**Kick-off: long-range FPV quadcopter**

A consumer brand wants a quadcopter of the 7-inch class, flown through a live nose camera and made under contract. Its pilots fly far out over open country and sometimes carry a load. They crash, and they repair the craft themselves. The brand will sell about 10,000 a year, without battery. It is a middle-priced product: cost matters, but not at the price of lift or easy repair.

**Flying**
- Carry 1.5 kg of payload beside a 600 g battery, with total thrust of at least three times the loaded weight.
- Fly at least 20 minutes without payload.
- Weigh no more than 600 g without battery.
- Camera angle set by hand, from level to at least 50° up.
- Dry weather only. No water rating is needed.

**Size**
- With propellers and antennas fitted, but no battery, it must fit a case space of 470 × 470 mm, 160 mm high.

**Repair**
- A bent or broken arm must be changeable in the field with hand tools and no soldering.

**What it must fit**
- Battery: six-cell lithium pack, 22.2 V (25.2 V full), 4 Ah, with an XT60 plug.
- Propellers: 7-inch, 5 mm bore, M5 nut, so that pilots can buy spares anywhere.
- Motor mounting: four M3 screws on a 19 mm circle.
- Flight electronics and video transmitter: M3 on a 30.5 mm square.
- Camera: 19 mm wide, with M2 side screws.
- Video antenna: SMA thread, about 160 mm long, 5.8 GHz. Control link: 2.4 GHz.

Processes, materials and suppliers are open. Please come back with a layout, the reasons behind it, and an honest list of what still needs testing.

---

**1. What each rotor must lift**

At the limits the craft weighs 0.6 + 0.6 + 1.5 = 2.7 kg, or 26.5 N. Three times that is 80 N, so each of the four rotors must give 20 N. I design for 25 N each.

- Hover with payload: 26.5 / 4 = 6.6 N a rotor.
- Battery and payload at full thrust: 2.1 kg × 100 N / 2.7 kg = 78 N on the top deck, taken as 80 N.

**2. Propellers beside the body, not over it**

A 7-inch disc is 178 mm across. Motors 188 mm apart from front to rear leave 10 mm between discs. A square layout with 188 mm across as well would have the shortest arms, but its discs would reach within 5 mm of the centreline. The blades run level with the top deck and would strike the nose and tail. I therefore set the motors 229 mm apart across the craft. The blade tips then pass the top deck by more than 6 mm.

**3. Separate arms, gripped at the root**

A one-piece bottom plate with arms saves screws, but one crash scraps the frame. Each arm is separate. Its root lies between a 3 mm bottom plate and a 2 mm clamp plate, held by two M3 screws from below. The left and right roots face each other across 0.2 mm, so neither can swing. One arm shape serves all four corners, with two lying upside down.

The arm is 5 mm thick and 10.5 to 12 mm wide, in 7075-T6 aluminium.

- Stress where the arm meets its root: 25 N × 102 mm / 50 mm³ = 51 MPa, against about 500 MPa at yield and 160 MPa in fatigue.
- Rise at the motor: 25 × 105³ / (3 × 71,000 × 120) = 1.1 mm.

Stiffness decides the section. Carbon laminate would save about 11 g an arm, but it costs more and the mass limit allows the aluminium.

**4. Decks of phenolic laminate**

The three decks and two camera plates are phenolic laminate. It is cheap, insulates under open circuit boards and lets radio through. Carbon is stiffer and survives crashes better, but it conducts and screens the antennas. Softer decks are the price. Whether they survive a crash is still open: drop tests have to show it, or the decks need a tougher laminate.

Four 25 mm standoffs at the ends and four 18 mm ones over the clamp plate carry the 3 mm top plate. A 2 mm rubber pad keeps the battery clear of the 1.65 mm screw heads. A 20 × 400 mm hook-and-loop strap goes round the plate's 29 mm waist and over battery and payload. In flight the rotors press both on to the pad, but when the craft lies upside down their 2.1 kg pull away with 21 N, and without the strap nothing would hold them.

**5. Direct drive**

A small geared motor would add wear and noise. An outrunner with a 28 × 7 mm stator turns the propeller directly.

- Peak: 0.31 N m at 21,500 rpm (2,250 rad/s) = 698 W at the shaft.
- An ideal 7-inch disc needs √(25³ / (2 × 1.2 × 0.0248)) = 512 W for 25 N, so the blades would have to be 73% efficient. That is optimistic. At 65% the thrust is still about 23 N, above the 20 N needed.
- Loaded hover: 0.31 × 6.6 / 25 = 0.08 N m, against 0.14 N m rated.

**6. Holding the rotor together**

Each 0.32 g magnet pulls outward with 0.00032 × 0.015 × 2,250² = 24 N. A steel ring outside the magnets takes this and carries the flux. The aluminium bell top presses into the ring, and its 14 teeth space the magnets.

Two 685 bearings sit on either side of a shoulder in the motor base. An O-ring under the lower one preloads them. The screw below it needs room, hence the 11 mm hole in the arm.

**7. Blades that stay on**

The propeller has three polycarbonate blades of about 4-inch pitch. A 2 g blade centred at 41 mm pulls with 415 N at full speed. Over about 24 mm² near the root that is 17 MPa, against about 60 MPa at yield. Bending by the thrust and fatigue come on top and aren't worked out yet. Both sums, and a long run at full speed, are due before release. Twenty-four serrations on the bell bite into the hub.

**8. Boards and leads in 25 mm**

The speed controller and flight controller share four screws on silicone grommets. They stand 6 mm apart, so the 1.9 mm motor leads can run in between to their pads. On the arms the leads lie under a glued-on cover. Slots in the two lower plates let air reach the speed controller.

- Conduction loss at 19 A a motor: 4 × 2 × 1.4 mΩ × 19² = 4 W, cold and before switching losses.
- A 470 µF capacitor sits across the battery pads.
- There is no fuse. Pulling the plug isolates the craft, and a radio switch disarms it.

**9. A camera that tilts and locks**

Each side plate has a pivot screw and, 6 mm below it, a lock screw in an arc slot. The slot ends the tilt at 0° and 60°.

**10. One soft tail for plug and antennas**

A rigid bracket would pass every knock of the long antenna into the deck. A TPU shell, stretched over the two rear standoffs, gives instead. The antenna leans back 45°. Upright, it would make the craft 180 mm high and break the case limit.

**Making**

- Decks, camera plates, arms: routed from sheet. Inside corners suit the cutter, and tab slots have corner reliefs. The arms are tumbled so that no edge chafes the leads, then anodised.
- Standoffs: turned bar, tapped at both ends.
- Motor base and bell top: turned for concentric seats, then milled. Flux ring: turned from tube.
- Shaft: turned, hardened and ground.
- Propellers, one mould for each hand, and tail mount: injection moulded. The tail's two antenna holes are drilled afterwards, which keeps the mould simple.
- Battery pad: die-cut. Lead covers: sawn from extruded channel.
- Speed controller and flight controller: FR4 boards, with their parts placed and reflowed.
- Bought: stators, magnets, bearings, camera, transmitter, receiver, antennas, XT60, battery strap, fasteners.

**Assembly**

1. Build each rotor, balance it, and fit it to its base with the O-ring, washer and screw.
2. Lay the bottom plate on its four long arm screws. Add the arms, then the clamp plate with its press nuts and stack screws, then the standoffs.
3. Screw on the motors from below.
4. Fit the speed controller and solder the motor leads. Fit the transmitter and receiver.
5. Plug in the receiver antenna, push on the tail and solder the battery leads. Then fit the flight controller.
6. Press in the camera with its plates. Add the video antenna, lead covers, top plate, pad and strap, and the propellers last.

To change an arm, undo four motor screws and two root screws, peel off the lead cover and slide the arm out sideways. The leads stay soldered.

**Check against the brief**

- Thrust three times loaded weight: to be tested, with the limit on pack current in force. Designed for 100 N against 80 N, for 3 s at a time.
- 20 minutes: to be tested. An ideal hover without payload takes 80 W. At an assumed 45% overall that is 177 W, and 71 Wh usable gives 24 minutes.
- 600 g: to be weighed. My budget was 470 g. The aluminium arms, the 12 g strap and the rest add up to about 540 g, and the leads and the components on the boards bring it to about 580 g. That leaves 20 g for errors in the estimate.
- Case space: met, 407 × 420 × 137 mm in 470 × 470 × 160 mm.
- Camera tilt: met, 0 to 60° where 50° is asked.
- Arm change without soldering: met, with six screws and one hex key.
- Standard fits: met. XT60 plug, M5 shaft for 5 mm bores, four M3 on a 19 mm circle, M3 on 30.5 mm squares, 19 mm camera with M2 screws, SMA socket, 2.4 GHz receiver.
- Dry weather: met. The motors and boards are open.
- Cost: not costed, so not shown. It needs quotes for parts and assembly at 10,000 a year.

**Weak spots**

- Decks: I estimate 30 MPa at most in free flight, against about 50 MPa lasting strength. With the body held fast and one motor at full thrust they may reach that limit. That stress has to be worked out properly, and the bottom plate made thicker if no margin is left. To be tested.
- There is no separate payload mount. The load rides on the pad with the battery, under one strap. Together they may measure 320 mm round, which leaves 80 mm of strap to close on itself. Before release a test has to show that the strap holds both, since a load that slips can hit someone below.
- O-ring preload is about 6 N, near hover thrust with payload. At full thrust the rotor lifts about 0.2 mm and the upper bearing is unloaded. I haven't solved this: the motor needs a stiffer spring in the O-ring's place, with a preload above 25 N.
- The speed controller relies on propeller wash. Its heating at full load is untested and must be measured; if it runs too hot, it needs a heat sink, which isn't in the model yet. At full thrust the four motors can draw 4 × 42 = 168 A through an XT60 rated for 60 A, so full throttle is for seconds only. The flight controller therefore lets the pack current stay above 60 A for 3 s at most, then holds it at 45 A for 50 s. Burst after burst then heats the plug like a steady √((3 × 168² + 50 × 45²) / 53) = 59 A. At 45 A there is still about 100 N × (45 / 168)^(2/3) = 42 N, against a loaded weight of 26.5 N. Before release a heating test with repeated bursts has to prove that the plug doesn't overheat.
- The thick blade roots, and the tail beside its sleeves, may show sink marks.

design.py (build123d, millimetres) builds the pieces and their assembly, and ends with product, the parts list, where each made piece names the folder of its shop programs. Its other words: bodies: what moves as one, the first standing still; joins: how the copies of a body hold; joints: a tree, each at 0 in the pose drawn; holds_by: the pair that keeps a setting, or hand, or load; stops: copies that meet at the end of a range; cables: drawn only; order: each copy with the way it comes from, and how far; show: about six seconds of the product at work; in_place: wound, tied or threaded where it sits; carries: the load of its use; yearly: how many are made in a year; spec: the ratings, loads, sizes and flows of such a product; drives: what moves each axis; tools: tool points with their payload; balances: it walks, flies, swims or balances; tolerances: datums, sizes and fits that matter, by piece. Part 1 of 2:

FILE: design.py
import math

from build123d import *


# ---- Layout: nose toward -y, the craft's left side toward +x ----
MOTOR_X, MOTOR_Y = 114.5, 94  # 296 across the diagonal
ARM_ANGLE = 31.5
# side, end, spin seen from above (1 anticlockwise), first blade, first spoke
ROTORS = {
    "front left": (1, -1, -1, 31, 44),
    "front right": (-1, -1, 1, 33, 32),
    "rear left": (1, 1, 1, 80, 49),
    "rear right": (-1, 1, -1, 92, 56),
}
SIDES = (1, -1)

# ---- Fasteners ----
M3, M3_CLEAR, M3_CORE = 3, 3.2, 2.5
M2, M2_CLEAR = 2, 2.2
BUTTON_D, BUTTON_H = 5.7, 1.65  # ISO 7380 M3
NUT_AF, NUT_H, LOCK_NUT_H = 5.5, 2.4, 4  # ISO 10511 M3
CLINCH_HOLE, CLINCH_H = 4.2, 1.5

BOTTOM_T, ARM_T, CLAMP_T, TOP_T, CHEEK_T, PAD_T = 3, 5, 2, 3, 2.5, 2
POST_D, POST_EDGE, POST_THREAD, LONG_POST = 5, 0.2, 7.5, 25
SHORT_POST = LONG_POST - ARM_T - CLAMP_T
Z_BOTTOM = BUTTON_H  # it stands on its screw heads
Z_ARM = Z_BOTTOM + BOTTOM_T
Z_CLAMP = Z_ARM + ARM_T
Z_DECK = Z_CLAMP + CLAMP_T
Z_TOP = Z_ARM + LONG_POST
Z_PAD = Z_TOP + TOP_T
CORNER_R, WINDOW_R = 1.5, 1.1
PINCH = 0.1  # camera plates and tail sleeves are so much taller than the standoffs, half of it into each deck
NOSE_POST, TAIL_POST = (16, -82), (12.5, 91.5)
ROOT_A, ROOT_B = (10.3, 41), (18.7, 30.3)  # the two screws of a rear arm; a front arm is its mirror image
LONG_POSTS = [(s * x, y) for x, y in (NOSE_POST, TAIL_POST) for s in SIDES]
SHORT_POSTS = [(s * x, e * y) for (x, y), e in ((ROOT_A, -1), (ROOT_B, 1)) for s in SIDES]
PRESS_NUTS = [(x, -y) for x, y in SHORT_POSTS]

# Outlines are the left half, from nose to tail.
TOP_OUTLINE = [(5, -82), (8.5, -87), (16.5, -87), (19.5, -84), (22.7, -33), (14.7, -23), (14.7, 16), (22.5, 27.5), (16, 95.5), (10, 95.5), (7.5, 92.5)]
TOP_WINDOWS = [
    [(12, -62.5), (16.7, -60.5), (16.7, -73), (13.5, -73), (12, -68)],
    [(3, -46.5), (5.8, -43.7), (16.6, -52.7), (11.8, -57.8)],
    [(5, -21), (10.8, -19), (10.8, -9), (5, -9)],
    [(5, 22), (10.8, 22), (10.8, 35), (5, 42)],
    [(9.5, 57), (12.2, 63.5), (16.8, 44), (14.2, 43), (11, 50)],
    [(3.3, 82), (10.8, 79.5), (11.2, 71), (7.5, 62), (3.3, 63.5)],
]
GROOVE_DEPTH = 1
TOP_GROOVES = [
    [(0, -71.3), (11.5, -76.6), (12, -74.6), (0, -69)],
    [(2, -67.5), (5.5, -68.8), (5.5, -62.8), (2, -62.8)],
    [(8.5, -61.5), (8.5, -59.5)],
]
GROOVE_R = 0.8
BOTTOM_OUTLINE = [(17, -90.5), (20.5, -84), (20, -78), (17, -74), (18, -57), (22.5, -43), (27, -28), (25, -22), (18.5, -17), (18.5, 17), (26.5, 22), (24, 34), (19.5, 46), (19.5, 54), (15.5, 61), (15.5, 71), (21, 78), (16.5, 96.5)]
BOTTOM_WINDOWS = [[(2, -75), (11, -71), (12, -53), (2, -48)], [(2, 50), (10, 54), (10, 76), (2, 81)]]  # air for the camera and the transmitter
LOBE_HOLE = (22.5, 25.5)
CLAMP_OUTLINE = [(14.5, -45.5), (23.3, -33.5), (23.3, -27), (19.5, -23.5), (19.5, 23.5), (23.3, 27), (23.3, 33.5), (14.5, 45.5)]
VENT_W, VENT_L = 18, 36  # under the speed controller
PAD_OUTLINE = [(0, -42.5), (4.5, -38.5), (8.3, -31), (10.5, -21), (4.5, -12), (13, -16), (11.8, -7.5), (5.3, -2), (5.3, 14.5), (13.5, 8.5), (12.3, 17.5), (6.5, 23), (9.3, 30), (8.5, 34), (4.8, 39), (4.3, 57), (2.5, 63), (0, 67)]
PAD_R = 0.8
STRAP_W, STRAP_T, STRAP_BUCKLE = 20, 1.5, (10, 24, 2)

# Arm: the head about the motor's axis, along the arm; the root in the craft's x and y
ARM_HEAD = [(-22, 5.25), (2, 13), (6.5, 12.8), (11.5, 9.5), (12.8, 5.5), (16.5, 3)]
ARM_ROOT = [(23.5, 31), (21.5, 26), (13, 26), (8, 32), (0.1, 32), (0.1, 45.5), (24, 45.5)]  # left and right roots stop each other from swinging
MOTOR_PCD, ARM_RELIEF = 19, 11  # 2807 motor face: four M3 on a 19 circle
COVER_L, COVER_W, COVER_H, COVER_WALL, COVER_BEVEL, COVER_AT = 46, 10.5, 3.8, 1.1, 1.2, -61

# ---- Camera: 19 mm micro size, M12 lens ----
CAM_W, CAM_FRONT, CAM_BACK, LENS_D, LENS_OUT = 19, 3.5, 7, 14, 12.5
CAM_Y, CAM_UP = -89, 12  # pivot, above the bottom plate
CAM_TILT, CAM_TILT_MAX = 18, 60
CAM_LOCK = 6  # the lock screw lies below the pivot, so that it swings away from the standoff
CAM_THREAD = 3.5
CHEEK_NOSE, CHEEK_CHIN, CHEEK_BROW, CHEEK_FOOT, CHEEK_BACK = -13.5, -6, 5, -2, 17  # from the pivot
FOOT_TAB, HEAD_TAB = (3, 13, 2.8), (4, 10, 1.2)  # from, to, height
TAB_PRESS, TAB_PLAY, TAB_AIR, TAB_LEAD = 0.04, 0.3, 0.2, 0.3  # tight along the slot, play across it for the sheet's thickness as sold, air over the head tab

# ---- Motor 2807, 12 slots and 14 poles; heights from the top of the arm
BASE_D, BASE_T, BASE_HUB_D, LEG_W, LEG_R = 25, 3.5, 16, 6, 2
SEAT_D, TOWER_D, TOWER_H = 15, 13.5, 14.5
BEARING_ID, BEARING_OD, BEARING_W, SHOULDER_D, SHOULDER_H = 5, 11, 5, 9.8, 2  # 685ZZ
RACE_D, RACE_GAP, JOURNAL_D = 6.9, 0.03, 4.995  # the journal is g5: the inner rings slide on it, so that the O-ring preloads them
Z_UPPER_BEARING = TOWER_H - BEARING_W
Z_LOWER_BEARING = Z_UPPER_BEARING - SHOULDER_H - BEARING_W
STATOR_D, STATOR_H, Z_STATOR, SLOTS = 28, 7, 5.8, 12
YOKE_D, TOOTH_W, SHOE_T, SLOT_MOUTH, COIL_T = 16.6, 2.2, 0.9, 1.6, 1.1
COIL_FROM, COIL_TO, COIL_END = 8.7, 12.7, 1.6
POLES, AIR_GAP, MAGNET_ARC, MAGNET_PLAY = 14, 0.4, 20, 0.4  # the play is in degrees, between two teeth of the bell
BELL_D, RING_ID, Z_RING, RING_H, GLUE = 33.5, 31.2, 3.5, 10.5, 0.06
SKIRT_ID, SKIRT_H = 32.3, 2  # below the magnets the ring is thin, and takes the balancing putty
Z_RIM = Z_RING + RING_H
Z_SPIGOT = Z_STATOR + STATOR_H
Z_TEETH = Z_SPIGOT - 3  # the spigot goes on as a tooth between each two magnets
RIM_ID, RIM_TOP, RIM_BEVEL = 29.2, 16, 0.8
BOSS_D, BOSS_FOOT_D, Z_BOSS_FOOT, Z_COLLAR, Z_PROP = 13, 14, 18, 16, 20
SERRATIONS, SERRATION_DEPTH, SERRATION_FROM, DISH_D, DISH_DEPTH = 24, 0.5, 4.6, 10, 0.2  # the propeller seat bites into the hub
SPOKES, SPOKE_W, VENT_FROM, VENT_TO, VENT_R = 5, 3.2, 7.8, 14.3, 1.3
PRESS_FIT, RING_FIT, BEARING_FIT, EDGE = 0.03, 0.04, 0.01, 0.3  # the bearing seats are N7
BEARING_BAND = [-0.013, 0.005]  # N7, from the seat's size as drawn
BELL_SEAT_BAND = [-0.002, 0.006]  # j6, in the bell's H7 bore: this fit holds the shaft while the propeller's lock nut is turned
ORING_CORD, ORING_ROOM, WASHER_T = 1.2, 0.9, 0.5  # the room is that with bearings of full width; narrower ones add to it
Z_SHAFT, SHAFT_TOP, COLLAR_D = Z_LOWER_BEARING - ORING_ROOM, 34, 6.8
BELL_SEAT_D, Z_BELL_SEAT = 5.5, Z_PROP - DISH_DEPTH  # the thread passes freely through the bell's bore
RELIEF_D, RELIEF_W, Z_RELIEF, SHAFT_END, M5_PITCH = 3.9, 1.5, 23.5, 0.5, 0.8  # M5 propeller thread
SHAFT_THREAD, SHAFT_DRILL, HOLLOW_D, HOLLOW_DEPTH = 7, 18, 2, 7  # hollow from both ends; solid under the thread's relief
LEAD_D, LEAD_PITCH, TERMINAL_AT = 1.9, 2.1, -12  # 18 AWG
SLEEVE_L, SLEEVE_AT, SLEEVE_WALL = 16, -22, 0.3

# ---- Propeller 7 x 4, three blades; heights from the hub's underside ----
BLADES, HUB_D, HUB_H, HUB_BORE, DRAFT = 3, 13, 7.5, 5.1, 1
GATE_T = 1.5  # the mould's gate is a disc across the top of the bore, which is drilled out
CORE_R, CORE_W, CORE_ARC, CORE_DEPTH, CORE_END_R = 4.5, 1.4, 36, 5.8, 0.5  # pockets in the hub's underside, between the blades' roots
CAMBER, TAIL_SHARE, FOIL_POINTS = 0.035, 0.25, 12  # the trailing edge is this share of the thickness
TAIL_LAND, BLADE_STEP = 0.3, 3.6  # the least trailing edge, and the longest step between two sections
BLADE_WALL, TAIL_RUN = 1.3, 1.2  # polycarbonate fills no wall under 1 mm: the outer sections stay that thick between a round nose, a wedge at the tail and the point
# radius, leading edge y and z, trailing edge y and z, thickness, and how fully the section wraps round the hub.
# The first rows are the root's fillet; in the last ones the leading edge sweeps back to a thin point.
BLADE = [
    (3, 4.6, 5.2, -4.6, 1.8, 4.4, 0),
    (4.5, 5, 5.2, -5, 1.8, 5.2, 0.6),
    (5.8, 5.3, 5.3, -5.3, 1.7, 5.4, 1),
    (6.8, 5.1, 5.5, -5.1, 1.6, 4.1, 1),
    (7.8, 5, 5.7, -5, 1.5, 3.4, 0.8),
    (9.2, 5, 5.9, -5.1, 1.3, 3.1, 0.45),
    (11, 5.2, 6.1, -5.5, 1, 2.9, 0),
    (16, 5.7, 6.6, -6.7, 0.2, 2.6, 0),
    (23, 6.8, 6.9, -8.5, -0.8, 2.3, 0),
    (33, 7.9, 6.9, -9.7, -1.1, 2, 0),
    (46, 8.5, 6.6, -9.5, -0.3, 1.7, 0),
    (60, 8.3, 5.9, -7.2, 1.2, 1.4, 0),
    (72, 7.4, 5.2, -4.9, 2.3, 1.3, 0),
    (79, 6.2, 4.7, -3.7, 2.7, 1.2, 0),
    (83, 4.6, 4.3, -3.3, 2.8, 1.2, 0),
    (86, 1.8, 3.7, -3.4, 2.8, 1.1, 0),
    (88, -1.7, 3.1, -3.8, 2.7, 1, 0),
    (88.9, -3.7, 2.7, -4.2, 2.6, 0.3, 0),
]
PROP_NUT_H, PROP_NUT_FLANGE, PROP_NUT_TEETH = 5.6, 11, 18

# ---- Boards: 30.5 mm stack pattern, 4 mm holes for M3 grommets ----
STACK_PITCH, STACK_Y, VTX_Y = 30.5, -5, 65
BOARD_T, BOARD_HOLE, BOARD_R = 1.6, 4, 3
ESC_W, ESC_L, FC_W, FC_L = 45, 43.5, 41, 39
GROMMET_D, GROMMET_SHORT, GROMMET_LONG = 5.6, 1, 3
Z_ESC = Z_DECK + CLINCH_H + GROMMET_SHORT
Z_FC = Z_ESC + BOARD_T + 2 * GROMMET_LONG
PHASE_X, PHASE_PITCH = 20.4, 4.5  # motor pads along both edges
SUPPLY_X, SUPPLY_Y, SUPPLY_HOLE = 3.2, 18.4, 3.2  # battery pads, from the board's middle
CAMERA_PLUG_X, VIDEO_PLUG_X, RECEIVER_PLUG_X, HARNESS_X, PLUG_UP = 8.75, 7.6, -0.75, -0.75, 1.5  # JST SH sockets
CAP_D, CAP_L, CAP_Y, CAP_LEG_X, CAP_LEG, CAP_SLEEVE = 10, 16, 21, 2.5, 0.6, 1.2
TIE_W, TIE_T, TIE_HEAD, TIE_Y = 2.5, 1, (4, 4.5, 3.5), CAP_Y + CAP_L / 2  # cable tie round the capacitor
VTX_W, VTX_SPACER, SINK_H, FINS = 36, 10, 3.5, 9
Z_VTX = Z_ARM + VTX_SPACER
VTX_PLUG, VTX_COAX = (7, -13), (-7, 16)
RX_SIZE, RX_Y, RX_COAX, RX_LOOP_Y = (15, 10, 3), 90, (-4.5, -3), 68  # the slack of its antenna lead lies under the transmitter
BATTERY_LANE = 4.1  # the battery leads run on both sides of the receiver's wires
LEAD_LANE, LANE_PITCH, LANE_UP = 11.1, 2, 2.7  # the motor leads between the boards, clear of grommets, battery pads and chips

# ---- Tail: a TPU shell, open below and toward the nose; its widths are those at the floor ----
SLEEVE_D, SLEEVE_DRAFT, SLEEVE_GRIP, TAIL_LEAD = 8.8, 0.5, 0.3, 0.6  # the sleeves are stretched over the standoffs
TAIL_W, TAIL_END_W, TAIL_RIDGE, TAIL_END, TAIL_END_Z, TAIL_CHIN, TAIL_R = 33.4, 30.6, 107.5, 121.5, 12.3, 2.5, 3
TAIL_WALL, ROOF_T, TAIL_PLAY, ROOM_FROM = 2, 3, 0.25, 96
TUNNEL, TUNNEL_TOP, TUNNEL_DRAFT = [(8.8, 85), (8.8, 93), (13, 97), (13, 99)], 27, 3.5  # way for the leads, between the sleeves
BUTTRESS_W, BUTTRESS_FROM, BUTTRESS_END, BUTTRESS_RIB = 15.6, 110, 123, 3  # seat of the antenna, with two ribs inside that keep its bulkhead from turning
Z_TAIL_FLOOR, Z_TAIL_ROOF = Z_ARM - PINCH / 2, Z_TOP + PINCH / 2
XT_Y, XT_W, XT_D, XT_H, XT_PROUD, XT_PINS = 101, 15.5, 8.1, 16, 0.5, 7.2  # XT60 panel plug
XT_EARS, XT_EAR_T, XT_SCREWS, XT_CUP = 26, 3.5, 21, 4.5
Z_XT = Z_PAD + XT_PROUD
ANTENNA_AT, ANTENNA_LEAN = (0, 118.4, 18.6), 45
SMA_D, SMA_PITCH, SMA_AF, SMA_HOLE, SMA_WALL, SMA_OUT = 6.35, 0.706, 8, 6.5, 3, 10  # SMA, 1/4-36
SMA_FLANGE, SMA_WASHER_T = 11, 0.8  # a wide hexagon inside and a washer outside spread the antenna's load
SMA_NUT_H, SMA_TAIL, PLUG_FROM, PLUG_TO = 2, 3, 5, 15.5
STEM_D, BOOT_D, BOOT_TO, CAP_FROM, ANTENNA_L, ANTENNA_CAP_D = 3.9, 6.6, 26, 148.5, 161.5, 13
WHIP_AT, WHIP_SWEEP, WHIP_L, WHIP_D, WHIP_ROOT_D, WHIP_ROOT_L = (11.5, 100.7, 14.2), 6, 21.5, 1.6, 2.4, 5

ALONG_Z = (Align.CENTER, Align.CENTER, Align.MIN)


# ---- Sketch helpers ----
def polar(radius, angle):
    return radius * math.cos(math.radians(angle)), radius * math.sin(math.radians(angle))


def square_of(y):
    """The four holes of a 30.5 mm board pattern centred at y."""
    return [(s * STACK_PITCH / 2, y + e * STACK_PITCH / 2) for e in (-1, 1) for s in SIDES]


def whole(half):
    """A half outline with its mirror image."""
    return half + [(-x, y) for x, y in reversed(half) if x]


def both(windows):
    return [[(s * x, y) for x, y in window] for window in windows for s in SIDES]


def rounded(corners, radius=0):
    """A polygon with all its corners rounded."""
    area = sum(a[0] * b[1] - b[0] * a[1] for a, b in zip(corners, corners[1:] + corners[:1]))
    with BuildSketch() as sketch:
        Polygon(*(corners if area > 0 else corners[::-1]), align=None)
        if radius:
            fillet(sketch.vertices(), radius)
    return sketch.sketch


def section(corners):
    """Half section (radius, z) of a round piece."""
    return Plane.XZ * rounded(corners)


def on_arm(x, y):
    """A point of the craft, along and across the rear left arm from its motor."""
    point = Vector(x - MOTOR_X, y - MOTOR_Y).rotate(Axis.Z, -ARM_ANGLE)
    return point.X, point.Y


MOTOR_HOLES = [polar(MOTOR_PCD / 2, 45 + 90 * k) for k in range(4)]
LOBE_HOLES = [(s * LOBE_HOLE[0], e * LOBE_HOLE[1]) for e in SIDES for s in SIDES]
KEY_HOLES = square_of(STACK_Y)  # a hex key reaches the stack screws through them
BOTTOM_HOLES = LONG_POSTS + SHORT_POSTS + PRESS_NUTS + square_of(VTX_Y) + LOBE_HOLES + KEY_HOLES
TIE_HOLES = [(s * (CAP_D + TIE_T) / 2, TIE_Y) for s in SIDES]
ARM_HOLES = MOTOR_HOLES + [on_arm(*ROOT_A), on_arm(*ROOT_B)]


def tab_slots(tab):
    """The slots that take one tab of each camera plate: square ends, with the cutter's reliefs in their sides."""
    width, length = CHEEK_T + TAB_PLAY, tab[1] - tab[0] - TAB_PRESS
    with BuildSketch() as sketch:
        with Locations(*[(s * (CAM_W + CHEEK_T) / 2, CAM_Y + (tab[0] + tab[1]) / 2) for s in SIDES]):
            Rectangle(width, length)
            with GridLocations(width, length - 2 * WINDOW_R, 2, 2):
                Circle(WINDOW_R)
    return sketch.sketch


def stack_vent():
    with BuildSketch() as sketch:
        with Locations((0, STACK_Y)):
            SlotOverall(VENT_L, VENT_W, rotation=90)
    return sketch.sketch


def top_grooves():
    chevron, flute, bar = TOP_GROOVES
    with BuildSketch() as sketch:
        for corners in (whole(chevron), *both([flute]), whole(bar)):
            add(rounded(corners, GROOVE_R))
    return sketch.sketch


# ---- Frame ----
def make_top_plate():
    with BuildPart() as plate:
        extrude(rounded(whole(TOP_OUTLINE), CORNER_R), TOP_T)
        for window in both(TOP_WINDOWS):
            extrude(rounded(window, WINDOW_R), TOP_T, mode=Mode.SUBTRACT)
        extrude(Plane.XY.offset(TOP_T) * top_grooves(), -GROOVE_DEPTH, mode=Mode.SUBTRACT)
        extrude(tab_slots(HEAD_TAB), HEAD_TAB[2] + TAB_AIR, mode=Mode.SUBTRACT)
        with Locations(*LONG_POSTS, *SHORT_POSTS):
            Hole(M3_CLEAR / 2)
    return plate.part


def make_bottom_plate():
    with BuildPart() as plate:
        extrude(rounded(whole(BOTTOM_OUTLINE), CORNER_R), BOTTOM_T)
        for window in both(BOTTOM_WINDOWS):
            extrude(rounded(window, CORNER_R), BOTTOM_T, mode=Mode.SUBTRACT)
        extrude(tab_slots(FOOT_TAB), BOTTOM_T, mode=Mode.SUBTRACT)
        with Locations(*BOTTOM_HOLES):
            Hole(M3_CLEAR / 2)
        extrude(stack_vent(), BOTTOM_T, mode=Mode.SUBTRACT)
    return plate.part


def make_clamp_plate():
    with BuildPart() as plate:
        extrude(rounded(whole(CLAMP_OUTLINE), CORNER_R), CLAMP_T)
        with Locations(*SHORT_POSTS, *TIE_HOLES):
            Hole(M3_CLEAR / 2)
        with Locations(*PRESS_NUTS, *square_of(STACK_Y)):
            Hole(CLINCH_HOLE / 2)
        extrude(stack_vent(), CLAMP_T, mode=Mode.SUBTRACT)
    return plate.part


def make_arm():
    """One shape for all four corners: two of them lie upside down."""
    corners = ARM_HEAD + [(u, -v) for u, v in reversed(ARM_HEAD)] + [on_arm(*corner) for corner in ARM_ROOT]
    with BuildPart() as arm:
        extrude(rounded(corners, 2), ARM_T)
        with Locations(*ARM_HOLES):
            Hole(M3_CLEAR / 2)
        Hole(ARM_RELIEF / 2)
    return arm.part


def make_camera_plate():
    """Drawn flat about the camera's pivot: x toward the tail, y up."""
    floor, roof = -CAM_UP - PINCH / 2, LONG_POST - CAM_UP + PINCH / 2
    corners = [(CHEEK_NOSE, CHEEK_CHIN), (CHEEK_FOOT, floor), (CHEEK_BACK, floor), (CHEEK_BACK, roof), (0, roof), (CHEEK_NOSE, CHEEK_BROW)]
    spare = math.degrees((M2_CLEAR - M2) / 2 / CAM_LOCK)
    with BuildPart() as plate:
        with BuildSketch():
            add(rounded(corners, 1))
            for (start, end, height), edge, way in ((FOOT_TAB, floor, -1), (HEAD_TAB, roof, 1)):
                tip, flank = edge + way * height, edge + way * (height - TAB_LEAD)
                add(rounded([(start, edge), (start, flank), (start + TAB_LEAD, tip), (end - TAB_LEAD, tip), (end, flank), (end, edge)]))
                with Locations((start - WINDOW_R, edge), (end + WINDOW_R, edge)):  # cutter reliefs
                    Circle(WINDOW_R, mode=Mode.SUBTRACT)
            Circle(M2_CLEAR / 2, mode=Mode.SUBTRACT)
            with BuildLine(mode=Mode.PRIVATE) as swing:  # the lock screw's slot ends the tilt
                CenterArc((0, 0), CAM_LOCK, 270 - CAM_TILT_MAX + spare, CAM_TILT_MAX - 2 * spare)
            SlotArc(swing.edges()[0], M2_CLEAR, mode=Mode.SUBTRACT)
        extrude(amount=CHEEK_T)
    return plate.part


def standoff(length):
    with BuildPart() as post:
        Cylinder(POST_D / 2, length, align=ALONG_Z)
        chamfer(post.edges().filter_by(GeomType.CIRCLE), POST_EDGE)
        Hole(M3_CORE / 2)
        with Locations((0, 0, 0), (0, 0, length - POST_THREAD)):
            Cylinder(M3 / 2, POST_THREAD, align=ALONG_Z, mode=Mode.SUBTRACT)
    return post.part


def make_long_standoff():
    return standoff(LONG_POST)


def make_short_standoff():
    return standoff(SHORT_POST)


def make_battery_pad():
    with BuildPart() as pad:
        extrude(rounded(whole(PAD_OUTLINE), PAD_R), PAD_T)
    return pad.part


def make_battery_strap():
    """Round the top plate's waist, closed over the bare pad; its spare length is left out. z = 0 is the plate's underside."""
    waist, height = 2 * TOP_OUTLINE[5][0], TOP_T + PAD_T
    with BuildPart() as strap:
        with BuildSketch(Plane.XZ):
            with Locations((0, height / 2)):
                RectangleRounded(waist + 2 * STRAP_T, height + 2 * STRAP_T, STRAP_T)
                Rectangle(waist, height, mode=Mode.SUBTRACT)
        extrude(amount=STRAP_W / 2, both=True)
        with Locations((0, 0, height + STRAP_T)):
            Box(*STRAP_BUCKLE, align=ALONG_Z)
    return strap.part


def cover_section():
    half, inner, roof = COVER_W / 2, COVER_W / 2 - COVER_WALL, COVER_H - COVER_WALL
    return whole([(half - COVER_BEVEL, COVER_H), (half, COVER_H - COVER_BEVEL), (half, 0), (inner, 0), (inner, roof - COVER_BEVEL / 2), (inner - COVER_BEVEL / 2, roof)])


def make_lead_cover():
    with BuildPart() as cover:
        extrude(Plane.YZ * rounded(cover_section()), COVER_L / 2, both=True)
    return cover.part


def antenna_place():
    return Pos(ANTENNA_AT) * Rot(-ANTENNA_LEAN, 0, 0)


def whip_place():
    return Pos(WHIP_AT) * Rot(0, 0, WHIP_SWEEP) * Rot(0, 90, 0)


def tail_body(inset, front, top):
    """The tail mount's drafted block with its sloping back, so far inside its skin, from y = front on and up to z = top."""
    flank = (TAIL_W - (TAIL_W - TAIL_END_W) * (front - TAIL_POST[1]) / (TAIL_RIDGE - TAIL_POST[1])) / 2
    plan = whole([(flank - inset, front), (TAIL_END_W / 2 - inset, TAIL_RIDGE), (TAIL_END_W / 2 - inset, BUTTRESS_END)])
    heel = TAIL_END + TAIL_END_Z * math.tan(math.radians(DRAFT))
    with BuildPart() as body:
        extrude(Plane.XY.offset(Z_TAIL_FLOOR) * rounded(plan), top - Z_TAIL_FLOOR, taper=DRAFT)
        with BuildSketch(Plane.YZ) as side:
            add(rounded([(0, 0), (heel, 0), (TAIL_END, TAIL_END_Z), (TAIL_RIDGE, Z_PAD), (0, Z_PAD)]))
            fillet([corner for corner in side.vertices() if corner.X > 0 and corner.Y > 0], TAIL_R)
            if inset:
                offset(amount=-inset)
        extrude(amount=TAIL_W, both=True, mode=Mode.INTERSECT)
    return body.part


def below_tail(reach):
    """All that lies under the tail mount's rim, which rises to its chin."""
    foot, chin = TAIL_END - TAIL_WALL - TAIL_CHIN, Z_TAIL_FLOOR + TAIL_CHIN
    with BuildPart() as below:
        extrude(Plane.YZ * rounded([(foot - reach, Z_TAIL_FLOOR), (foot, Z_TAIL_FLOOR), (foot + TAIL_CHIN, chin), (foot + reach, chin), (foot + reach, -reach), (foot - reach, -reach)]), reach, both=True)
    return below.part


def buttress(inset, front, depth):
    """A drafted post in the tail mount's back, so far inside its skin; its top lies depth under the antenna's seat."""
    with BuildPart() as post:
        extrude(Plane.XY.offset(Z_TAIL_FLOOR) * rounded(whole([(BUTTRESS_W / 2 - inset, front), (BUTTRESS_W / 2 - inset, BUTTRESS_END - inset)]), TAIL_R - inset), LONG_POST, taper=DRAFT)
        split(bisect_by=Plane(antenna_place()).offset(-depth), keep=Keep.BOTTOM)
    return post.part


def tail_room():
    """The hollow of the tail mount: the plug and the bulkhead go in from below."""
    with BuildPart() as ribs:
        with BuildSketch(Plane((0, BUTTRESS_END, Z_PAD), x_dir=(1, 0, 0), z_dir=(0, 0, -1))):
            Rectangle(BUTTRESS_W, 2 * (BUTTRESS_END - BUTTRESS_FROM))
        extrude(amount=Z_PAD, taper=DRAFT)
        split(bisect_by=Plane(antenna_place()).offset(-SMA_WALL - BUTTRESS_RIB), keep=Keep.TOP)
    hollow, channel = tail_body(TAIL_WALL, ROOM_FROM, Z_PAD - ROOF_T), buttress(TAIL_WALL, TAIL_RIDGE, SMA_WALL)
    with BuildPart() as room:
        add(hollow)
        add(ribs.part, mode=Mode.SUBTRACT)
        add(channel)
        extrude(Plane.XY.offset(Z_TAIL_FLOOR) * rounded(whole(TUNNEL)), TUNNEL_TOP - Z_TAIL_FLOOR, taper=TUNNEL_DRAFT)
    return room.part


def tail_moulding():
    """The tail mount before its antenna holes are drilled."""
    post_x, post_y = TAIL_POST
    height, bore = Z_TAIL_ROOF - Z_TAIL_FLOOR, (POST_D - SLEEVE_GRIP) / 2
    under_plate = whole([(TAIL_W, post_y - SLEEVE_D)] + [(x, y + TAIL_PLAY) for x, y in ((TAIL_W, TOP_OUTLINE[-2][1]), (TOP_OUTLINE[-2][0] - TAIL_PLAY, TOP_OUTLINE[-2][1]), (TOP_OUTLINE[-1][0] - TAIL_PLAY, TOP_OUTLINE[-1][1]))])
    body, seat, room, below = tail_body(0, post_y, Z_PAD), buttress(0, TAIL_RIDGE, 0), tail_room(), below_tail(2 * TAIL_W)
    with BuildPart() as mount:
        add([body, seat])
        with Locations(*[(s * post_x, post_y, Z_TAIL_FLOOR) for s in SIDES]):
            Cone(SLEEVE_D / 2, SLEEVE_D / 2 - height * math.tan(math.radians(SLEEVE_DRAFT)), height, align=ALONG_Z)
            Cylinder(bore, height, align=ALONG_Z, mode=Mode.SUBTRACT)
            Cone(bore + TAIL_LEAD, bore, 2 * TAIL_LEAD, align=ALONG_Z, mode=Mode.SUBTRACT)
        extrude(Plane.XY.offset(Z_TAIL_ROOF) * rounded(under_plate), TOP_T, mode=Mode.SUBTRACT)
        add([room, below], mode=Mode.SUBTRACT)
        with Locations((0, XT_Y, Z_PAD - ROOF_T)):
            Box(XT_W + 2 * TAIL_PLAY, XT_D + 2 * TAIL_PLAY, ROOF_T, align=ALONG_Z, mode=Mode.SUBTRACT)
        with Locations(*[(s * XT_SCREWS / 2, XT_Y, Z_PAD) for s in SIDES]):
            Hole(M2 / 2 + TAIL_PLAY, ROOF_T)
    return mount.part


def make_tail_mount():
    """Is pushed down over the rear standoffs, where the top plate pinches it; carries the battery plug and both antennas. In the craft's coordinates."""
    moulding = tail_moulding()
    with BuildPart() as mount:
        add(moulding)
        with Locations(antenna_place()):
            Hole(SMA_HOLE / 2, SMA_WALL)
        with Locations(whip_place()):
            Cylinder(WHIP_ROOT_D / 2, WHIP_L, align=ALONG_Z, mode=Mode.SUBTRACT)
    return mount.part


# ---- Motor ----
def base_outline():
    """Hub and four legs; the leads leave between two of them."""
    with BuildSketch() as sketch:
        with PolarLocations(0, 2, start_angle=45, angular_range=180):
            SlotOverall(BASE_D, LEG_W)
        Circle(BASE_HUB_D / 2)
        fillet([corner for corner in sketch.vertices() if abs(Vector(corner).length - BASE_HUB_D / 2) < 0.01 and abs(corner.Y) > 0.01], LEG_R)
    return sketch.sketch


def make_motor_base():
    tower, seat = TOWER_D / 2, (BEARING_OD - BEARING_FIT) / 2
    with BuildPart() as base:
        extrude(base_outline(), BASE_T)
        Cylinder(SEAT_D / 2, Z_STATOR, align=ALONG_Z)
        Cylinder(tower, TOWER_H, align=ALONG_Z)
        chamfer(base.edges().sort_by(Axis.Z)[-1], EDGE)
        bore = [(0, 0), (seat + EDGE, 0), (seat, EDGE), (seat, Z_UPPER_BEARING - SHOULDER_H), (SHOULDER_D / 2, Z_UPPER_BEARING - SHOULDER_H), (SHOULDER_D / 2, Z_UPPER_BEARING), (seat, Z_UPPER_BEARING), (seat, TOWER_H - EDGE), (seat + EDGE, TOWER_H), (0, TOWER_H)]
        revolve(section(bore), Axis.Z, mode=Mode.SUBTRACT)
        with Locations(*MOTOR_HOLES):
            Hole(M3 / 2)
    return base.part


def bell_outside():
    """From the propeller seat down to the shoulder for the flux ring."""
    return [(BOSS_D / 2, Z_PROP), (BOSS_FOOT_D / 2, Z_BOSS_FOOT), (RIM_ID / 2, RIM_TOP), (BELL_D / 2 - RIM_BEVEL, RIM_TOP), (BELL_D / 2, RIM_TOP - RIM_BEVEL), (BELL_D / 2, Z_RIM)]


def bell_inside():
    """From the tips of the teeth up to the face that bears on the shaft's collar."""
    return [(RIM_ID / 2, Z_TEETH), (RIM_ID / 2, Z_RIM + 0.6), (BOSS_FOOT_D / 2, Z_COLLAR)]


def bell_vents():
    with BuildSketch() as sketch:
        Circle(VENT_TO)
        Circle(VENT_FROM, mode=Mode.SUBTRACT)
        with PolarLocations(BELL_D / 4, SPOKES):
            Rectangle(BELL_D / 2, SPOKE_W, mode=Mode.SUBTRACT)
        fillet(sketch.vertices(), VENT_R)
    return sketch.sketch


def serration():
    """One V-groove of the propeller seat, along x, with the round end that its cutter leaves."""
    start, tip = SERRATION_FROM, Z_PROP - SERRATION_DEPTH
    with BuildPart() as groove:
        extrude(Plane.YZ.offset(start) * rounded([(0, tip), (SERRATION_DEPTH, Z_PROP), (-SERRATION_DEPTH, Z_PROP)]), BOSS_FOOT_D / 2 - start)
        revolve(Plane.YZ.offset(start) * rounded([(0, tip), (SERRATION_DEPTH, Z_PROP), (0, Z_PROP)]), Axis((start, 0, 0), (0, 0, 1)), 180)
    return groove.part


def make_bell():
    """Its spigot is a light press in the flux ring, and is notched for the magnets."""
    bore, spigot, notch = (BELL_SEAT_D - PRESS_FIT) / 2, (RING_ID + RING_FIT) / 2, MAGNET_ARC + MAGNET_PLAY
    dish = [(bore, Z_BELL_SEAT), (DISH_D / 2, Z_BELL_SEAT), (DISH_D / 2, Z_PROP)]
    corners = [*dish, *bell_outside(), (spigot, Z_RIM), (spigot, Z_TEETH + EDGE), (spigot - EDGE, Z_TEETH), *bell_inside(), (bore + EDGE, Z_COLLAR), (bore, Z_COLLAR + EDGE)]
    groove = serration()
    with BuildPart() as bell:
        revolve(section(corners), Axis.Z)
        extrude(bell_vents(), Z_PROP, mode=Mode.SUBTRACT)
        with PolarLocations(0, POLES, start_angle=-MAGNET_PLAY / 2), Locations((0, 0, Z_TEETH)):
            Cylinder(BELL_D / 2, Z_SPIGOT - Z_TEETH, notch, align=None, mode=Mode.SUBTRACT)
        with PolarLocations(0, SERRATIONS):
            add(groove, mode=Mode.SUBTRACT)
    return bell.part


def make_flux_ring():
    with BuildPart() as ring:
        Cylinder(BELL_D / 2, RING_H, align=ALONG_Z)
        Hole(RING_ID / 2)
        chamfer(ring.edges().group_by(Axis.Z)[-1].sort_by(SortBy.RADIUS)[0], EDGE)
        Cylinder(SKIRT_ID / 2, SKIRT_H, align=ALONG_Z, mode=Mode.SUBTRACT)
    return ring.part


def make_shaft():
    r, seat, end = BEARING_ID / 2, BELL_SEAT_D / 2, SHAFT_END
    outside = [(r - EDGE, Z_SHAFT), (JOURNAL_D / 2, Z_SHAFT + EDGE), (JOURNAL_D / 2, TOWER_H), (COLLAR_D / 2, TOWER_H), (COLLAR_D / 2, Z_COLLAR), (seat, Z_COLLAR), (seat, Z_BELL_SEAT - seat + r), (r, Z_BELL_SEAT), (r, Z_RELIEF - EDGE), (r - EDGE, Z_RELIEF), (RELIEF_D / 2, Z_RELIEF), (RELIEF_D / 2, Z_RELIEF + RELIEF_W), (r, Z_RELIEF + RELIEF_W), (r, SHAFT_TOP - end), (r - end, SHAFT_TOP)]
    point = math.tan(math.radians(31)) / 2  # height of a drill's point, by its diameter
    hollow = [(HOLLOW_D / 2, SHAFT_TOP), (HOLLOW_D / 2, SHAFT_TOP - HOLLOW_DEPTH), (0, SHAFT_TOP - HOLLOW_DEPTH - point * HOLLOW_D)]
    tapped = [(0, Z_SHAFT + SHAFT_DRILL + point * M3_CORE), (M3_CORE / 2, Z_SHAFT + SHAFT_DRILL), (M3_CORE / 2, Z_SHAFT + SHAFT_THREAD), (M3 / 2, Z_SHAFT + SHAFT_THREAD), (M3 / 2, Z_SHAFT)]
    with BuildPart() as shaft:
        revolve(section(outside + hollow + tapped), Axis.Z)
    return shaft.part


def make_stator_core():
    with BuildPart() as core:
        with BuildSketch():
            Circle(STATOR_D / 2)
            Circle(STATOR_D / 2 - SHOE_T, mode=Mode.SUBTRACT)
            with PolarLocations(STATOR_D / 2, SLOTS, start_angle=180 / SLOTS):
                Rectangle(4 * SHOE_T, SLOT_MOUTH, mode=Mode.SUBTRACT)
            with PolarLocations((STATOR_D - SHOE_T) / 4, SLOTS):
                Rectangle((STATOR_D - SHOE_T) / 2, TOOTH_W)
            Circle(YOKE_D / 2)
            Circle((TOWER_D + GLUE) / 2, mode=Mode.SUBTRACT)
        extrude(amount=STATOR_H)
    return core.part


def make_winding():
    """Twelve coils, the links between them, and the joint to the three leads."""
    with BuildPart() as winding:
        for k in range(SLOTS):
            with BuildSketch(Plane(Rot(0, 0, 360 * k / SLOTS) * Pos(COIL_FROM, 0, STATOR_H / 2) * Plane.YZ.location)):
                RectangleRounded(TOOTH_W + 2 * COIL_T, STATOR_H + 2 * COIL_END, 1.8)
                Rectangle(TOOTH_W, STATOR_H, mode=Mode.SUBTRACT)
            extrude(amount=COIL_TO - COIL_FROM)
        with BuildSketch(Plane.XY.offset(-COIL_END + EDGE)):
            Circle(COIL_FROM + 1.5)
            Circle(COIL_FROM + 0.5, mode=Mode.SUBTRACT)
        extrude(amount=1)
        with Locations((TERMINAL_AT + 1.25, 0, EDGE - Z_STATOR)):
            Box(2.5, 3 * LEAD_PITCH, Z_STATOR - COIL_END + EDGE, align=ALONG_Z)
    return winding.part


def make_magnet():
    inner, outer = STATOR_D / 2 + AIR_GAP, (RING_ID - GLUE) / 2
    with BuildPart() as magnet:
        revolve(section([(inner, 0), (outer, 0), (outer, STATOR_H), (inner, STATOR_H)]), Axis.Z, MAGNET_ARC)
    return magnet.part


def tube(outer, inner, length):
    with BuildPart() as piece:
        Cylinder(outer / 2, length, align=ALONG_Z)
        Hole(inner / 2)
    return piece.part


def make_bearing_inner():
    return tube(RACE_D, BEARING_ID, BEARING_W)


def make_bearing_outer():
    with BuildPart() as ring:
        Cylinder(BEARING_OD / 2, BEARING_W, align=ALONG_Z)
        Hole(RACE_D / 2 + RACE_GAP)
        with Locations((0, 0, 0), (0, 0, BEARING_W - EDGE)):  # the shields lie below the faces
            Cylinder(4.6, EDGE, align=ALONG_Z, mode=Mode.SUBTRACT)
    return ring.part


def make_o_ring():
    with BuildPart() as ring:
        Torus((BEARING_ID + ORING_CORD) / 2, ORING_CORD / 2)
    return ring.part


def make_washer():
    return tube(7, M3_CLEAR, WASHER_T)


def make_lead_sleeve():
    with BuildPart() as sleeve:
        with BuildSketch(Plane.YZ):
            SlotCenterToCenter(2 * LEAD_PITCH, LEAD_PITCH + 2 * SLEEVE_WALL)
            SlotCenterToCenter(2 * LEAD_PITCH, LEAD_PITCH, mode=Mode.SUBTRACT)
        extrude(amount=SLEEVE_L / 2, both=True)
    return sleeve.part


# ---- Propeller ----
def blade_rows():
    """The blade's rows with more between them, on curves that never overshoot: a loft through uneven sections bulges."""
    rates = [[(v - u) / (b[0] - a[0]) for u, v in zip(a, b)] for a, b in zip(BLADE, BLADE[1:])]
    slopes = [rates[0], *([2 * p * q / (p + q) if p * q > 0 else 0 for p, q in zip(a, b)] for a, b in zip(rates, rates[1:])), rates[-1]]
    rows = []
    for a, b, start, end in zip(BLADE, BLADE[1:], slopes, slopes[1:]):
        span, count = b[0] - a[0], math.ceil(math.dist(a[:2], b[:2]) / BLADE_STEP)
        for t in (k / count for k in range(count)):
            rows.append([u + (v - u) * t * t * (3 - 2 * t) + span * t * (1 - t) * (p * (1 - t) - q * t) for u, v, p, q in zip(a, b, start, end)])
    return rows + [BLADE[-1]]


def mean_line(row, along):
    """y and z of an aerofoil's cambered mean line, from its trailing edge (0) to its nose (1)."""
    _, lead_y, lead_z, trail_y, trail_z, *_ = row
    chord = math.hypot(lead_y - trail_y, lead_z - trail_z)
    return trail_y + along * (lead_y - trail_y), trail_z + along * (lead_z - trail_z) + 4 * CAMBER * chord * along * (1 - along)


def blade_line(row, side):
    """Points of an aerofoil from its trailing edge to its round nose: its back (1) or its face (-1)."""
    radius, lead, _, trail, _, thick, wrap = row
    land, wall, points = max(TAIL_SHARE * thick, TAIL_LAND), min(BLADE_WALL, thick), []
    for k in range(FOIL_POINTS + 1):
        along = math.sin(math.pi / 2 * k / FOIL_POINTS)
        y, z = mean_line(row, along)
        foil = math.sqrt(1 - along) * (land + 2.6 * along * (thick - 0.6 * land))  # greatest a third of the chord behind the nose
        wedge, nose = land + wall * along * (lead - trail) / TAIL_RUN, math.sqrt(2 * wall * (1 - along) * (lead - trail))
        depth = max(foil, min(wedge, wall, nose))
        back = wrap * (HUB_D / 2 - math.sqrt(HUB_D ** 2 / 4 - y ** 2)) if wrap else 0
        points.append(Vector(radius - back, y, z + side * depth / 2))
    return points


def blade_section(row):
    points = blade_line(row, 1) + blade_line(row, -1)[-2::-1]
    return Wire([Edge.make_spline(points, parameters=list(range(len(points)))), Edge.make_line(points[-1], points[0])])


def make_propeller_ccw():
    lean, bore = HUB_H / 2 * math.tan(math.radians(DRAFT)), HUB_BORE / 2
    blade = Solid.make_loft([blade_section(row) for row in blade_rows()])
    with BuildPart() as pocket:
        with BuildSketch():
            with BuildLine(mode=Mode.PRIVATE) as middle:
                CenterArc((0, 0), CORE_R, -CORE_ARC / 2, CORE_ARC)
            SlotArc(middle.edges()[0], CORE_W)
        extrude(amount=CORE_DEPTH, taper=DRAFT)
        fillet(pocket.edges().group_by(Axis.Z)[-1], CORE_END_R)
    with BuildPart() as propeller:
        revolve(section([(0, 0), (HUB_D / 2 - lean, 0), (HUB_D / 2, HUB_H / 2), (HUB_D / 2 - lean, HUB_H), (0, HUB_H)]), Axis.Z)
        with PolarLocations(0, BLADES):
            add(blade)
        revolve(section([(0, 0), (bore + lean, 0), (bore, HUB_H - GATE_T), (bore, HUB_H), (0, HUB_H)]), Axis.Z, mode=Mode.SUBTRACT)
        with PolarLocations(0, BLADES, start_angle=180 / BLADES):
            add(pocket.part, mode=Mode.SUBTRACT)
    return propeller.part


def make_propeller_cw():
    with BuildPart() as propeller:
        add(mirror(make_propeller_ccw(), Plane.XZ, mode=Mode.PRIVATE))
    return propeller.part


def make_prop_nut():
    with BuildPart() as nut:
        with BuildSketch():
            RegularPolygon(4, 6, major_radius=False)
        extrude(amount=3.6)
        revolve(section([(0, 0), (PROP_NUT_FLANGE / 2, 0), (PROP_NUT_FLANGE / 2, 0.8), (3.9, 1.6), (3.9, 4.4), (3.2, PROP_NUT_H), (0, PROP_NUT_H)]), Axis.Z)
        Hole(BEARING_ID / 2)
        with PolarLocations(PROP_NUT_FLANGE / 2, PROP_NUT_TEETH):  # serrated flange
            Box(2, 0.6, 0.6, rotation=(45, 0, 0), mode=Mode.SUBTRACT)
    return nut.part


# ---- Boards and units ----
def board(width, length, hole):
    with BuildPart() as blank:
        with BuildSketch():
            RectangleRounded(width, length, BOARD_R)
            with Locations(*square_of(0)):
                Circle(hole / 2, mode=Mode.SUBTRACT)
        extrude(amount=BOARD_T)
    return blank.part


def make_speed_controller():
    with BuildPart() as controller:
        add(board(ESC_W, ESC_L, BOARD_HOLE))
        with Locations(*[(s * SUPPLY_X, SUPPLY_Y) for s in SIDES]):
            Hole(SUPPLY_HOLE / 2)
    return controller.part


def make_flight_controller():
    return board(FC_W, FC_L, BOARD_HOLE)


def make_grommet():
    """z = 0 is the board's face on the side of the short flange."""
    bore, waist, flange = M3 / 2, BOARD_HOLE / 2, GROMMET_D / 2
    with BuildPart() as grommet:
        revolve(section([(bore, -GROMMET_SHORT), (flange - 0.4, -GROMMET_SHORT), (flange, 0), (waist, 0), (waist, BOARD_T), (flange, BOARD_T), (flange, BOARD_T + GROMMET_LONG), (bore, BOARD_T + GROMMET_LONG)]), Axis.Z)
    return grommet.part


def make_capacitor():
    """Lies along y; its two legs are sleeved, cranked down, and soldered under the speed controller's battery pads."""
    gap, reach, drop = CAP_Y - STACK_Y - ESC_L / 2, CAP_Y - STACK_Y - SUPPLY_Y - SUPPLY_HOLE / 2, Z_DECK + CAP_D / 2 - Z_ESC + CAP_LEG / 2
    with BuildPart() as capacitor:
        with BuildSketch(Plane.XZ):
            Circle(CAP_D / 2)
        extrude(amount=-CAP_L)
        fillet(capacitor.edges().filter_by(GeomType.CIRCLE), 0.7)
        for s in SIDES:
            for size, end in ((CAP_SLEEVE, gap - 0.3), (CAP_LEG, reach)):
                with BuildLine() as leg:
                    FilletPolyline(*[(s * CAP_LEG_X, y, z) for y, z in ((0, 0), (-gap / 2, 0), (-gap / 2, -drop), (-end, -drop))], radius=1)
                with BuildSketch(Plane.XZ), Locations((s * CAP_LEG_X, 0)):
                    Circle(size / 2)
                sweep(path=leg.wire())
    return capacitor.part


def make_cable_tie():
    """Over the capacitor and under the clamp plate; z = 0 is the top of the plate."""
    with BuildPart() as tie:
        with BuildSketch(Plane.XZ):
            for grown, mode in ((TIE_T, Mode.ADD), (0, Mode.SUBTRACT)):
                with BuildLine():
                    r = CAP_D / 2 + grown
                    Polyline((r, CAP_D / 2), (r, -CLAMP_T - grown), (-r, -CLAMP_T - grown), (-r, CAP_D / 2))
                    CenterArc((0, CAP_D / 2), r, 0, 180)
                make_face(mode=mode)
        extrude(amount=TIE_W / 2, both=True)
        with Locations((CAP_D / 2, 0, 0)):
            Box(*TIE_HEAD, align=(Align.MIN, Align.CENTER, Align.MIN))
    return tie.part


def make_transmitter():
    with BuildPart() as unit:
        add(board(VTX_W, VTX_W, M3_CLEAR))
        Box(22, 30, 3, align=(Align.CENTER, Align.CENTER, Align.MAX))  # shield can
        with Locations((*VTX_PLUG, BOARD_T)):
            Box(7, 3, 4, align=ALONG_Z)
        with Locations((*VTX_COAX, BOARD_T)):
            Box(2.6, 2.6, 2.2, align=ALONG_Z)
        with Locations((VTX_W / 2 - 1.5, 0, BOARD_T)):  # row of solder terminals along the left edge
            with GridLocations(0, 2.5, 1, 8):
                Box(2.6, 1.7, 1.8, align=ALONG_Z)
    return unit.part


def make_transmitter_sink():
    width, length = VTX_W - 7, 21
    with BuildPart() as sink:
        Box(width, length, 1, align=ALONG_Z)
        with GridLocations((width - 1.6) / (FINS - 1), 0, FINS, 1):
            Box(1.6, length, SINK_H, align=ALONG_Z)
    return sink.part


def make_spacer():
    return hexagon(NUT_AF, VTX_SPACER, M3)


def make_receiver():
    with BuildPart() as unit:
        Box(*RX_SIZE, align=ALONG_Z)
        fillet(unit.edges().filter_by(Axis.Y), 0.8)
        with Locations((*RX_COAX, RX_SIZE[2])):  # U.FL socket with its plug
            Cylinder(1.3, 2, align=ALONG_Z)
    return unit.part

def make_camera():
    """Looks along -y from its pivot."""
    with BuildPart() as camera:
        with BuildSketch(Plane.XZ.offset(-CAM_BACK)):
            RectangleRounded(CAM_W, CAM_W, 1.5)
        extrude(amount=CAM_BACK + CAM_FRONT)
        r = LENS_D / 2
        barrel = [(0, CAM_FRONT), (r + 1, CAM_FRONT), (r + 0.5, CAM_FRONT + 3), (6, CAM_FRONT + 3), (6, LENS_OUT - 4), (r, LENS_OUT - 4), (r, LENS_OUT - 0.5), (r - 0.5, LENS_OUT), (5, LENS_OUT), (4.5, LENS_OUT - 1), (0, LENS_OUT - 1)]
        revolve(Rot(90, 0, 0) * section(barrel), Axis.Y)
        with Locations((0, CAM_BACK + 1, 2)):  # socket
            Box(6, 2, 3)
        for s in SIDES:
            with Locations(*[Location((s * CAM_W / 2, 0, z), (0, s * 90, 0)) for z in (0, -CAM_LOCK)]):
                Hole(M2 / 2, CAM_THREAD)
    return camera.part


def make_lens():
    with BuildPart() as lens:
        with BuildSketch(Plane.XZ):
            with BuildLine():
                Polyline((0, 0.9), (0, 0), (3.5, 0), (3.5, 0.2))
                TangentArc((0, 0.9), (3.5, 0.2), tangent=(1, 0))
            make_face()
        revolve(axis=Axis.Z)
    return lens.part


def xt60_outline(inset):
    x, y, bevel = XT_W / 2 - inset, XT_D / 2 - inset, 2.4 - inset / 2
    return rounded([(-x, -y), (x - bevel, -y), (x, bevel - y), (x, y - bevel), (x - bevel, y), (-x, y)], 0.4)


def make_xt60_housing():
    """z = 0 is its mouth."""
    with BuildPart() as housing:
        extrude(xt60_outline(0), -XT_H)
        with BuildSketch(Plane.XY.offset(-XT_PROUD - ROOF_T)):
            RectangleRounded(XT_EARS, XT_D, 3)
            with Locations(*[(s * XT_SCREWS / 2, 0) for s in SIDES]):
                Circle(M2 / 2, mode=Mode.SUBTRACT)
        extrude(amount=-XT_EAR_T)
        extrude(xt60_outline(0.8), -XT_H / 2, mode=Mode.SUBTRACT)
        with Locations(*[(s * XT_PINS / 2, 0) for s in SIDES]):
            Hole(1.75)
    return housing.part


def make_xt60_pin():
    with BuildPart() as pin:
        revolve(section([(0, -1), (1.2, -1), (1.75, -1.8), (1.75, -XT_H), (2.2, -XT_H), (2.2, -XT_H - XT_CUP), (0, -XT_H - XT_CUP)]), Axis.Z)
    return pin.part


def hexagon(across, height, bore):
    with BuildPart() as nut:
        with BuildSketch():
            RegularPolygon(across / 2, 6, major_radius=False, rotation=90)
        extrude(amount=height)
        r = across / 2
        revolve(section([(0, 0), (r, 0), (1.16 * r, 0.1 * r), (1.16 * r, height - 0.1 * r), (r, height), (0, height)]), Axis.Z, mode=Mode.INTERSECT)
        if bore:
            Hole(bore / 2)
    return nut.part


def make_sma_bulkhead():
    with BuildPart() as socket:
        with Locations((0, 0, -SMA_WALL - SMA_NUT_H)):
            add(hexagon(SMA_FLANGE, SMA_NUT_H, 0))
            Cylinder(SMA_D / 2, SMA_NUT_H + SMA_WALL + SMA_OUT, align=ALONG_Z)
            Cylinder(1.5, SMA_TAIL, align=(Align.CENTER, Align.CENTER, Align.MAX))
    return socket.part


def make_sma_washer():
    return tube(SMA_FLANGE, SMA_HOLE, SMA_WASHER_T)


def make_sma_nut():
    return hexagon(SMA_AF, SMA_NUT_H, SMA_D)


def make_antenna_plug():
    with BuildPart() as plug:
        with Locations((0, 0, PLUG_FROM)):
            Cylinder(SMA_AF / 2 - 0.2, PLUG_TO - PLUG_FROM, align=ALONG_Z)
        with Locations((0, 0, PLUG_FROM + 2)):
            add(hexagon(SMA_AF, 5, 0))
        Cylinder(SMA_D / 2, SMA_OUT, align=ALONG_Z, mode=Mode.SUBTRACT)
    return plug.part


def make_antenna():
    """Boot, coaxial stem, and the cap over the circularly polarised element."""
    stem, boot, cap = STEM_D / 2, BOOT_D / 2, ANTENNA_CAP_D / 2
    corners = [(0, PLUG_TO), (boot, PLUG_TO), (boot, BOOT_TO - 2), (stem + 0.4, BOOT_TO + 1), (stem + 0.4, BOOT_TO + 5), (stem, BOOT_TO + 6), (stem, CAP_FROM - 4), (boot, CAP_FROM - 4), (boot, CAP_FROM), (cap, CAP_FROM), (cap, ANTENNA_L), (0, ANTENNA_L)]
    with BuildPart() as antenna:
        revolve(section(corners), Axis.Z)
        fillet(antenna.edges().filter_by(GeomType.CIRCLE).group_by(SortBy.RADIUS)[-1], 1.3)
    return antenna.part


def make_whip():
    with BuildPart() as whip:
        Cylinder(WHIP_ROOT_D / 2, WHIP_ROOT_L, align=ALONG_Z)
        Cylinder(WHIP_D / 2, WHIP_L, align=ALONG_Z)
    return whip.part


# ---- Standard fasteners ----
def button_screw(length):
    with BuildPart() as screw:
        with BuildSketch(Plane.XZ):
            with BuildLine():
                Polyline((1.3, BUTTON_H), (0, BUTTON_H), (0, -length), (1.15, -length), (M3 / 2, 0.35 - length), (M3 / 2, 0), (BUTTON_D / 2, 0), (BUTTON_D / 2, 0.25))
                RadiusArc((1.3, BUTTON_H), (BUTTON_D / 2, 0.25), 3)
            make_face()
        revolve(axis=Axis.Z)
        with BuildSketch(Plane.XY.offset(BUTTON_H)):
            RegularPolygon(1, 6, major_radius=False)
        extrude(amount=-1.1, mode=Mode.SUBTRACT)
    return screw.part


def pan_screw(length):
    with BuildPart() as screw:
        revolve(section([(0, -length), (0.75, -length), (M2 / 2, 0.25 - length), (M2 / 2, 0), (2, 0), (2, 0.7), (1.7, 1.25), (1.2, 1.6), (0, 1.6)]), Axis.Z)
        with Locations((0, 0, 1.6)):
            Box(2, 0.5, 1.8, mode=Mode.SUBTRACT)
            Box(0.5, 2, 1.8, mode=Mode.SUBTRACT)
    return screw.part


def make_lock_nut():
    with BuildPart() as nut:
        with BuildSketch():
            RegularPolygon(NUT_AF / 2, 6, major_radius=False)
        extrude(amount=NUT_H)
        Cylinder(2.6, LOCK_NUT_H, align=ALONG_Z)
        chamfer(nut.edges().sort_by(Axis.Z)[-1], 0.4)
        Hole(M3 / 2)
    return nut.part


def make_wave_washer():
    return tube(5, M2_CLEAR, WASHER_T)


def make_press_nut():
    with BuildPart() as nut:
        revolve(section([(M3 / 2, -0.9), (CLINCH_HOLE / 2, -0.9), (CLINCH_HOLE / 2, 0), (3.15, 0), (3.15, CLINCH_H), (M3 / 2, CLINCH_H)]), Axis.Z)
    return nut.part


# ---- Places ----
DOWN = Rot(180, 0, 0)
MOTORS = [Pos(s * MOTOR_X, e * MOTOR_Y, Z_CLAMP) * Rot(0, 0, e * (90 - s * (90 - ARM_ANGLE))) for s, e, *_ in ROTORS.values()]
ARMS = [motor * (Pos(0, 0, -ARM_T) if s == e else DOWN) for motor, (s, e, *_) in zip(MOTORS, ROTORS.values())]
BELLS = [Pos(s * MOTOR_X, e * MOTOR_Y, Z_CLAMP) * Rot(0, 0, spoke) for s, e, _, _, spoke in ROTORS.values()]
PROPS = {hand: [Pos(s * MOTOR_X, e * MOTOR_Y, Z_CLAMP + Z_PROP) * Rot(0, 0, blade) for s, e, spin, blade, _ in ROTORS.values() if spin == hand] for hand in SIDES}
PIVOT = (0, CAM_Y, Z_ARM + CAM_UP)
CAMERA = Pos(PIVOT) * Rot(-CAM_TILT, 0, 0)
CAMERA_SCREWS = [CAMERA * Pos(s * (CAM_W / 2 + CHEEK_T), 0, z) * Rot(0, s * 90, 0) for s in SIDES for z in (0, -CAM_LOCK)]
Z_LEAD = LEAD_PITCH / 2 + SLEEVE_WALL
Z_BEARINGS = (Z_LOWER_BEARING, Z_UPPER_BEARING)

if __name__ == "__main__":
    arm, cheek, cover = make_arm(), make_camera_plate(), make_lead_cover()
    long_post, short_post = make_long_standoff(), make_short_standoff()
    base, core, winding, sleeve = make_motor_base(), make_stator_core(), make_winding(), make_lead_sleeve()
    bell, ring, magnet, shaft = make_bell(), make_flux_ring(), make_magnet(), make_shaft()
    inner, outer, o_ring, washer = make_bearing_inner(), make_bearing_outer(), make_o_ring(), make_washer()
    ccw, cw, prop_nut = make_propeller_ccw(), make_propeller_cw(), make_prop_nut()
    grommet, spacer, press_nut, pin = make_grommet(), make_spacer(), make_press_nut(), make_xt60_pin()
    nut, wave_washer = make_lock_nut(), make_wave_washer()
    m3x6, m3x8, m3x12, m3x16, m3x20 = (button_screw(length) for length in (6, 8, 12, 16, 20))
    m2x6 = pan_screw(6)

    assembly = Compound(children=[
        Pos(0, 0, Z_BOTTOM) * make_bottom_plate(),  # Bottom plate-1
        *[place * arm for place in ARMS],  # Arm
        Pos(0, 0, Z_CLAMP) * make_clamp_plate(),  # Clamp plate-1
        *[Pos(x, y, Z_DECK) * press_nut for x, y in PRESS_NUTS + square_of(STACK_Y)],  # Press nut
        *[Pos(x, y, Z_BOTTOM) * DOWN * m3x12 for x, y in PRESS_NUTS],  # Arm screw
        *[Pos(x, y, Z_BOTTOM) * DOWN * m3x16 for x, y in SHORT_POSTS],  # Long arm screw
        *[Pos(x, y, Z_DECK) * short_post for x, y in SHORT_POSTS],  # Short standoff
        *[Pos(x, y, Z_ARM) * long_post for x, y in LONG_POSTS],  # Long standoff
        *[Pos(x, y, Z_BOTTOM) * DOWN * m3x8 for x, y in LONG_POSTS],  # Frame screw
        *[Pos(x, y, Z_PAD) * m3x8 for x, y in LONG_POSTS + SHORT_POSTS],  # Frame screw
        Pos(0, 0, Z_TOP) * make_top_plate(),  # Top plate-1
        Pos(0, 0, Z_PAD) * make_battery_pad(),  # Battery pad-1
        Pos(0, STACK_Y, Z_TOP) * make_battery_strap(),  # Battery strap-1
        *[motor * Pos(COVER_AT, 0, 0) * cover for motor in MOTORS],  # Lead cover
        *[motor * Pos(SLEEVE_AT, 0, Z_LEAD) * sleeve for motor in MOTORS],  # Lead sleeve
        *[motor * base for motor in MOTORS],  # Motor base
        *[motor * Pos(x, y, -ARM_T) * DOWN * m3x8 for motor in MOTORS for x, y in MOTOR_HOLES],  # Motor screw
        *[motor * Pos(0, 0, Z_STATOR) * core for motor in MOTORS],  # Stator core
        *[motor * Pos(0, 0, Z_STATOR) * winding for motor in MOTORS],  # Stator winding
        *[motor * Pos(0, 0, z) * outer for motor in MOTORS for z in Z_BEARINGS],  # Bearing outer ring
        *[motor * Pos(0, 0, z) * inner for motor in MOTORS for z in Z_BEARINGS],  # Bearing inner ring
        *[place * shaft for place in BELLS],  # Shaft
        *[place * bell for place in BELLS],  # Bell
        *[place * Pos(0, 0, Z_RING) * ring for place in BELLS],  # Flux ring
        *[place * Rot(0, 0, 360 * k / POLES) * Pos(0, 0, Z_STATOR) * magnet for place in BELLS for k in range(POLES)],  # Magnet
        *[place * Pos(0, 0, Z_SHAFT + ORING_ROOM / 2) * o_ring for place in BELLS],  # O-ring
        *[place * Pos(0, 0, Z_SHAFT - WASHER_T) * washer for place in BELLS],  # Shaft washer
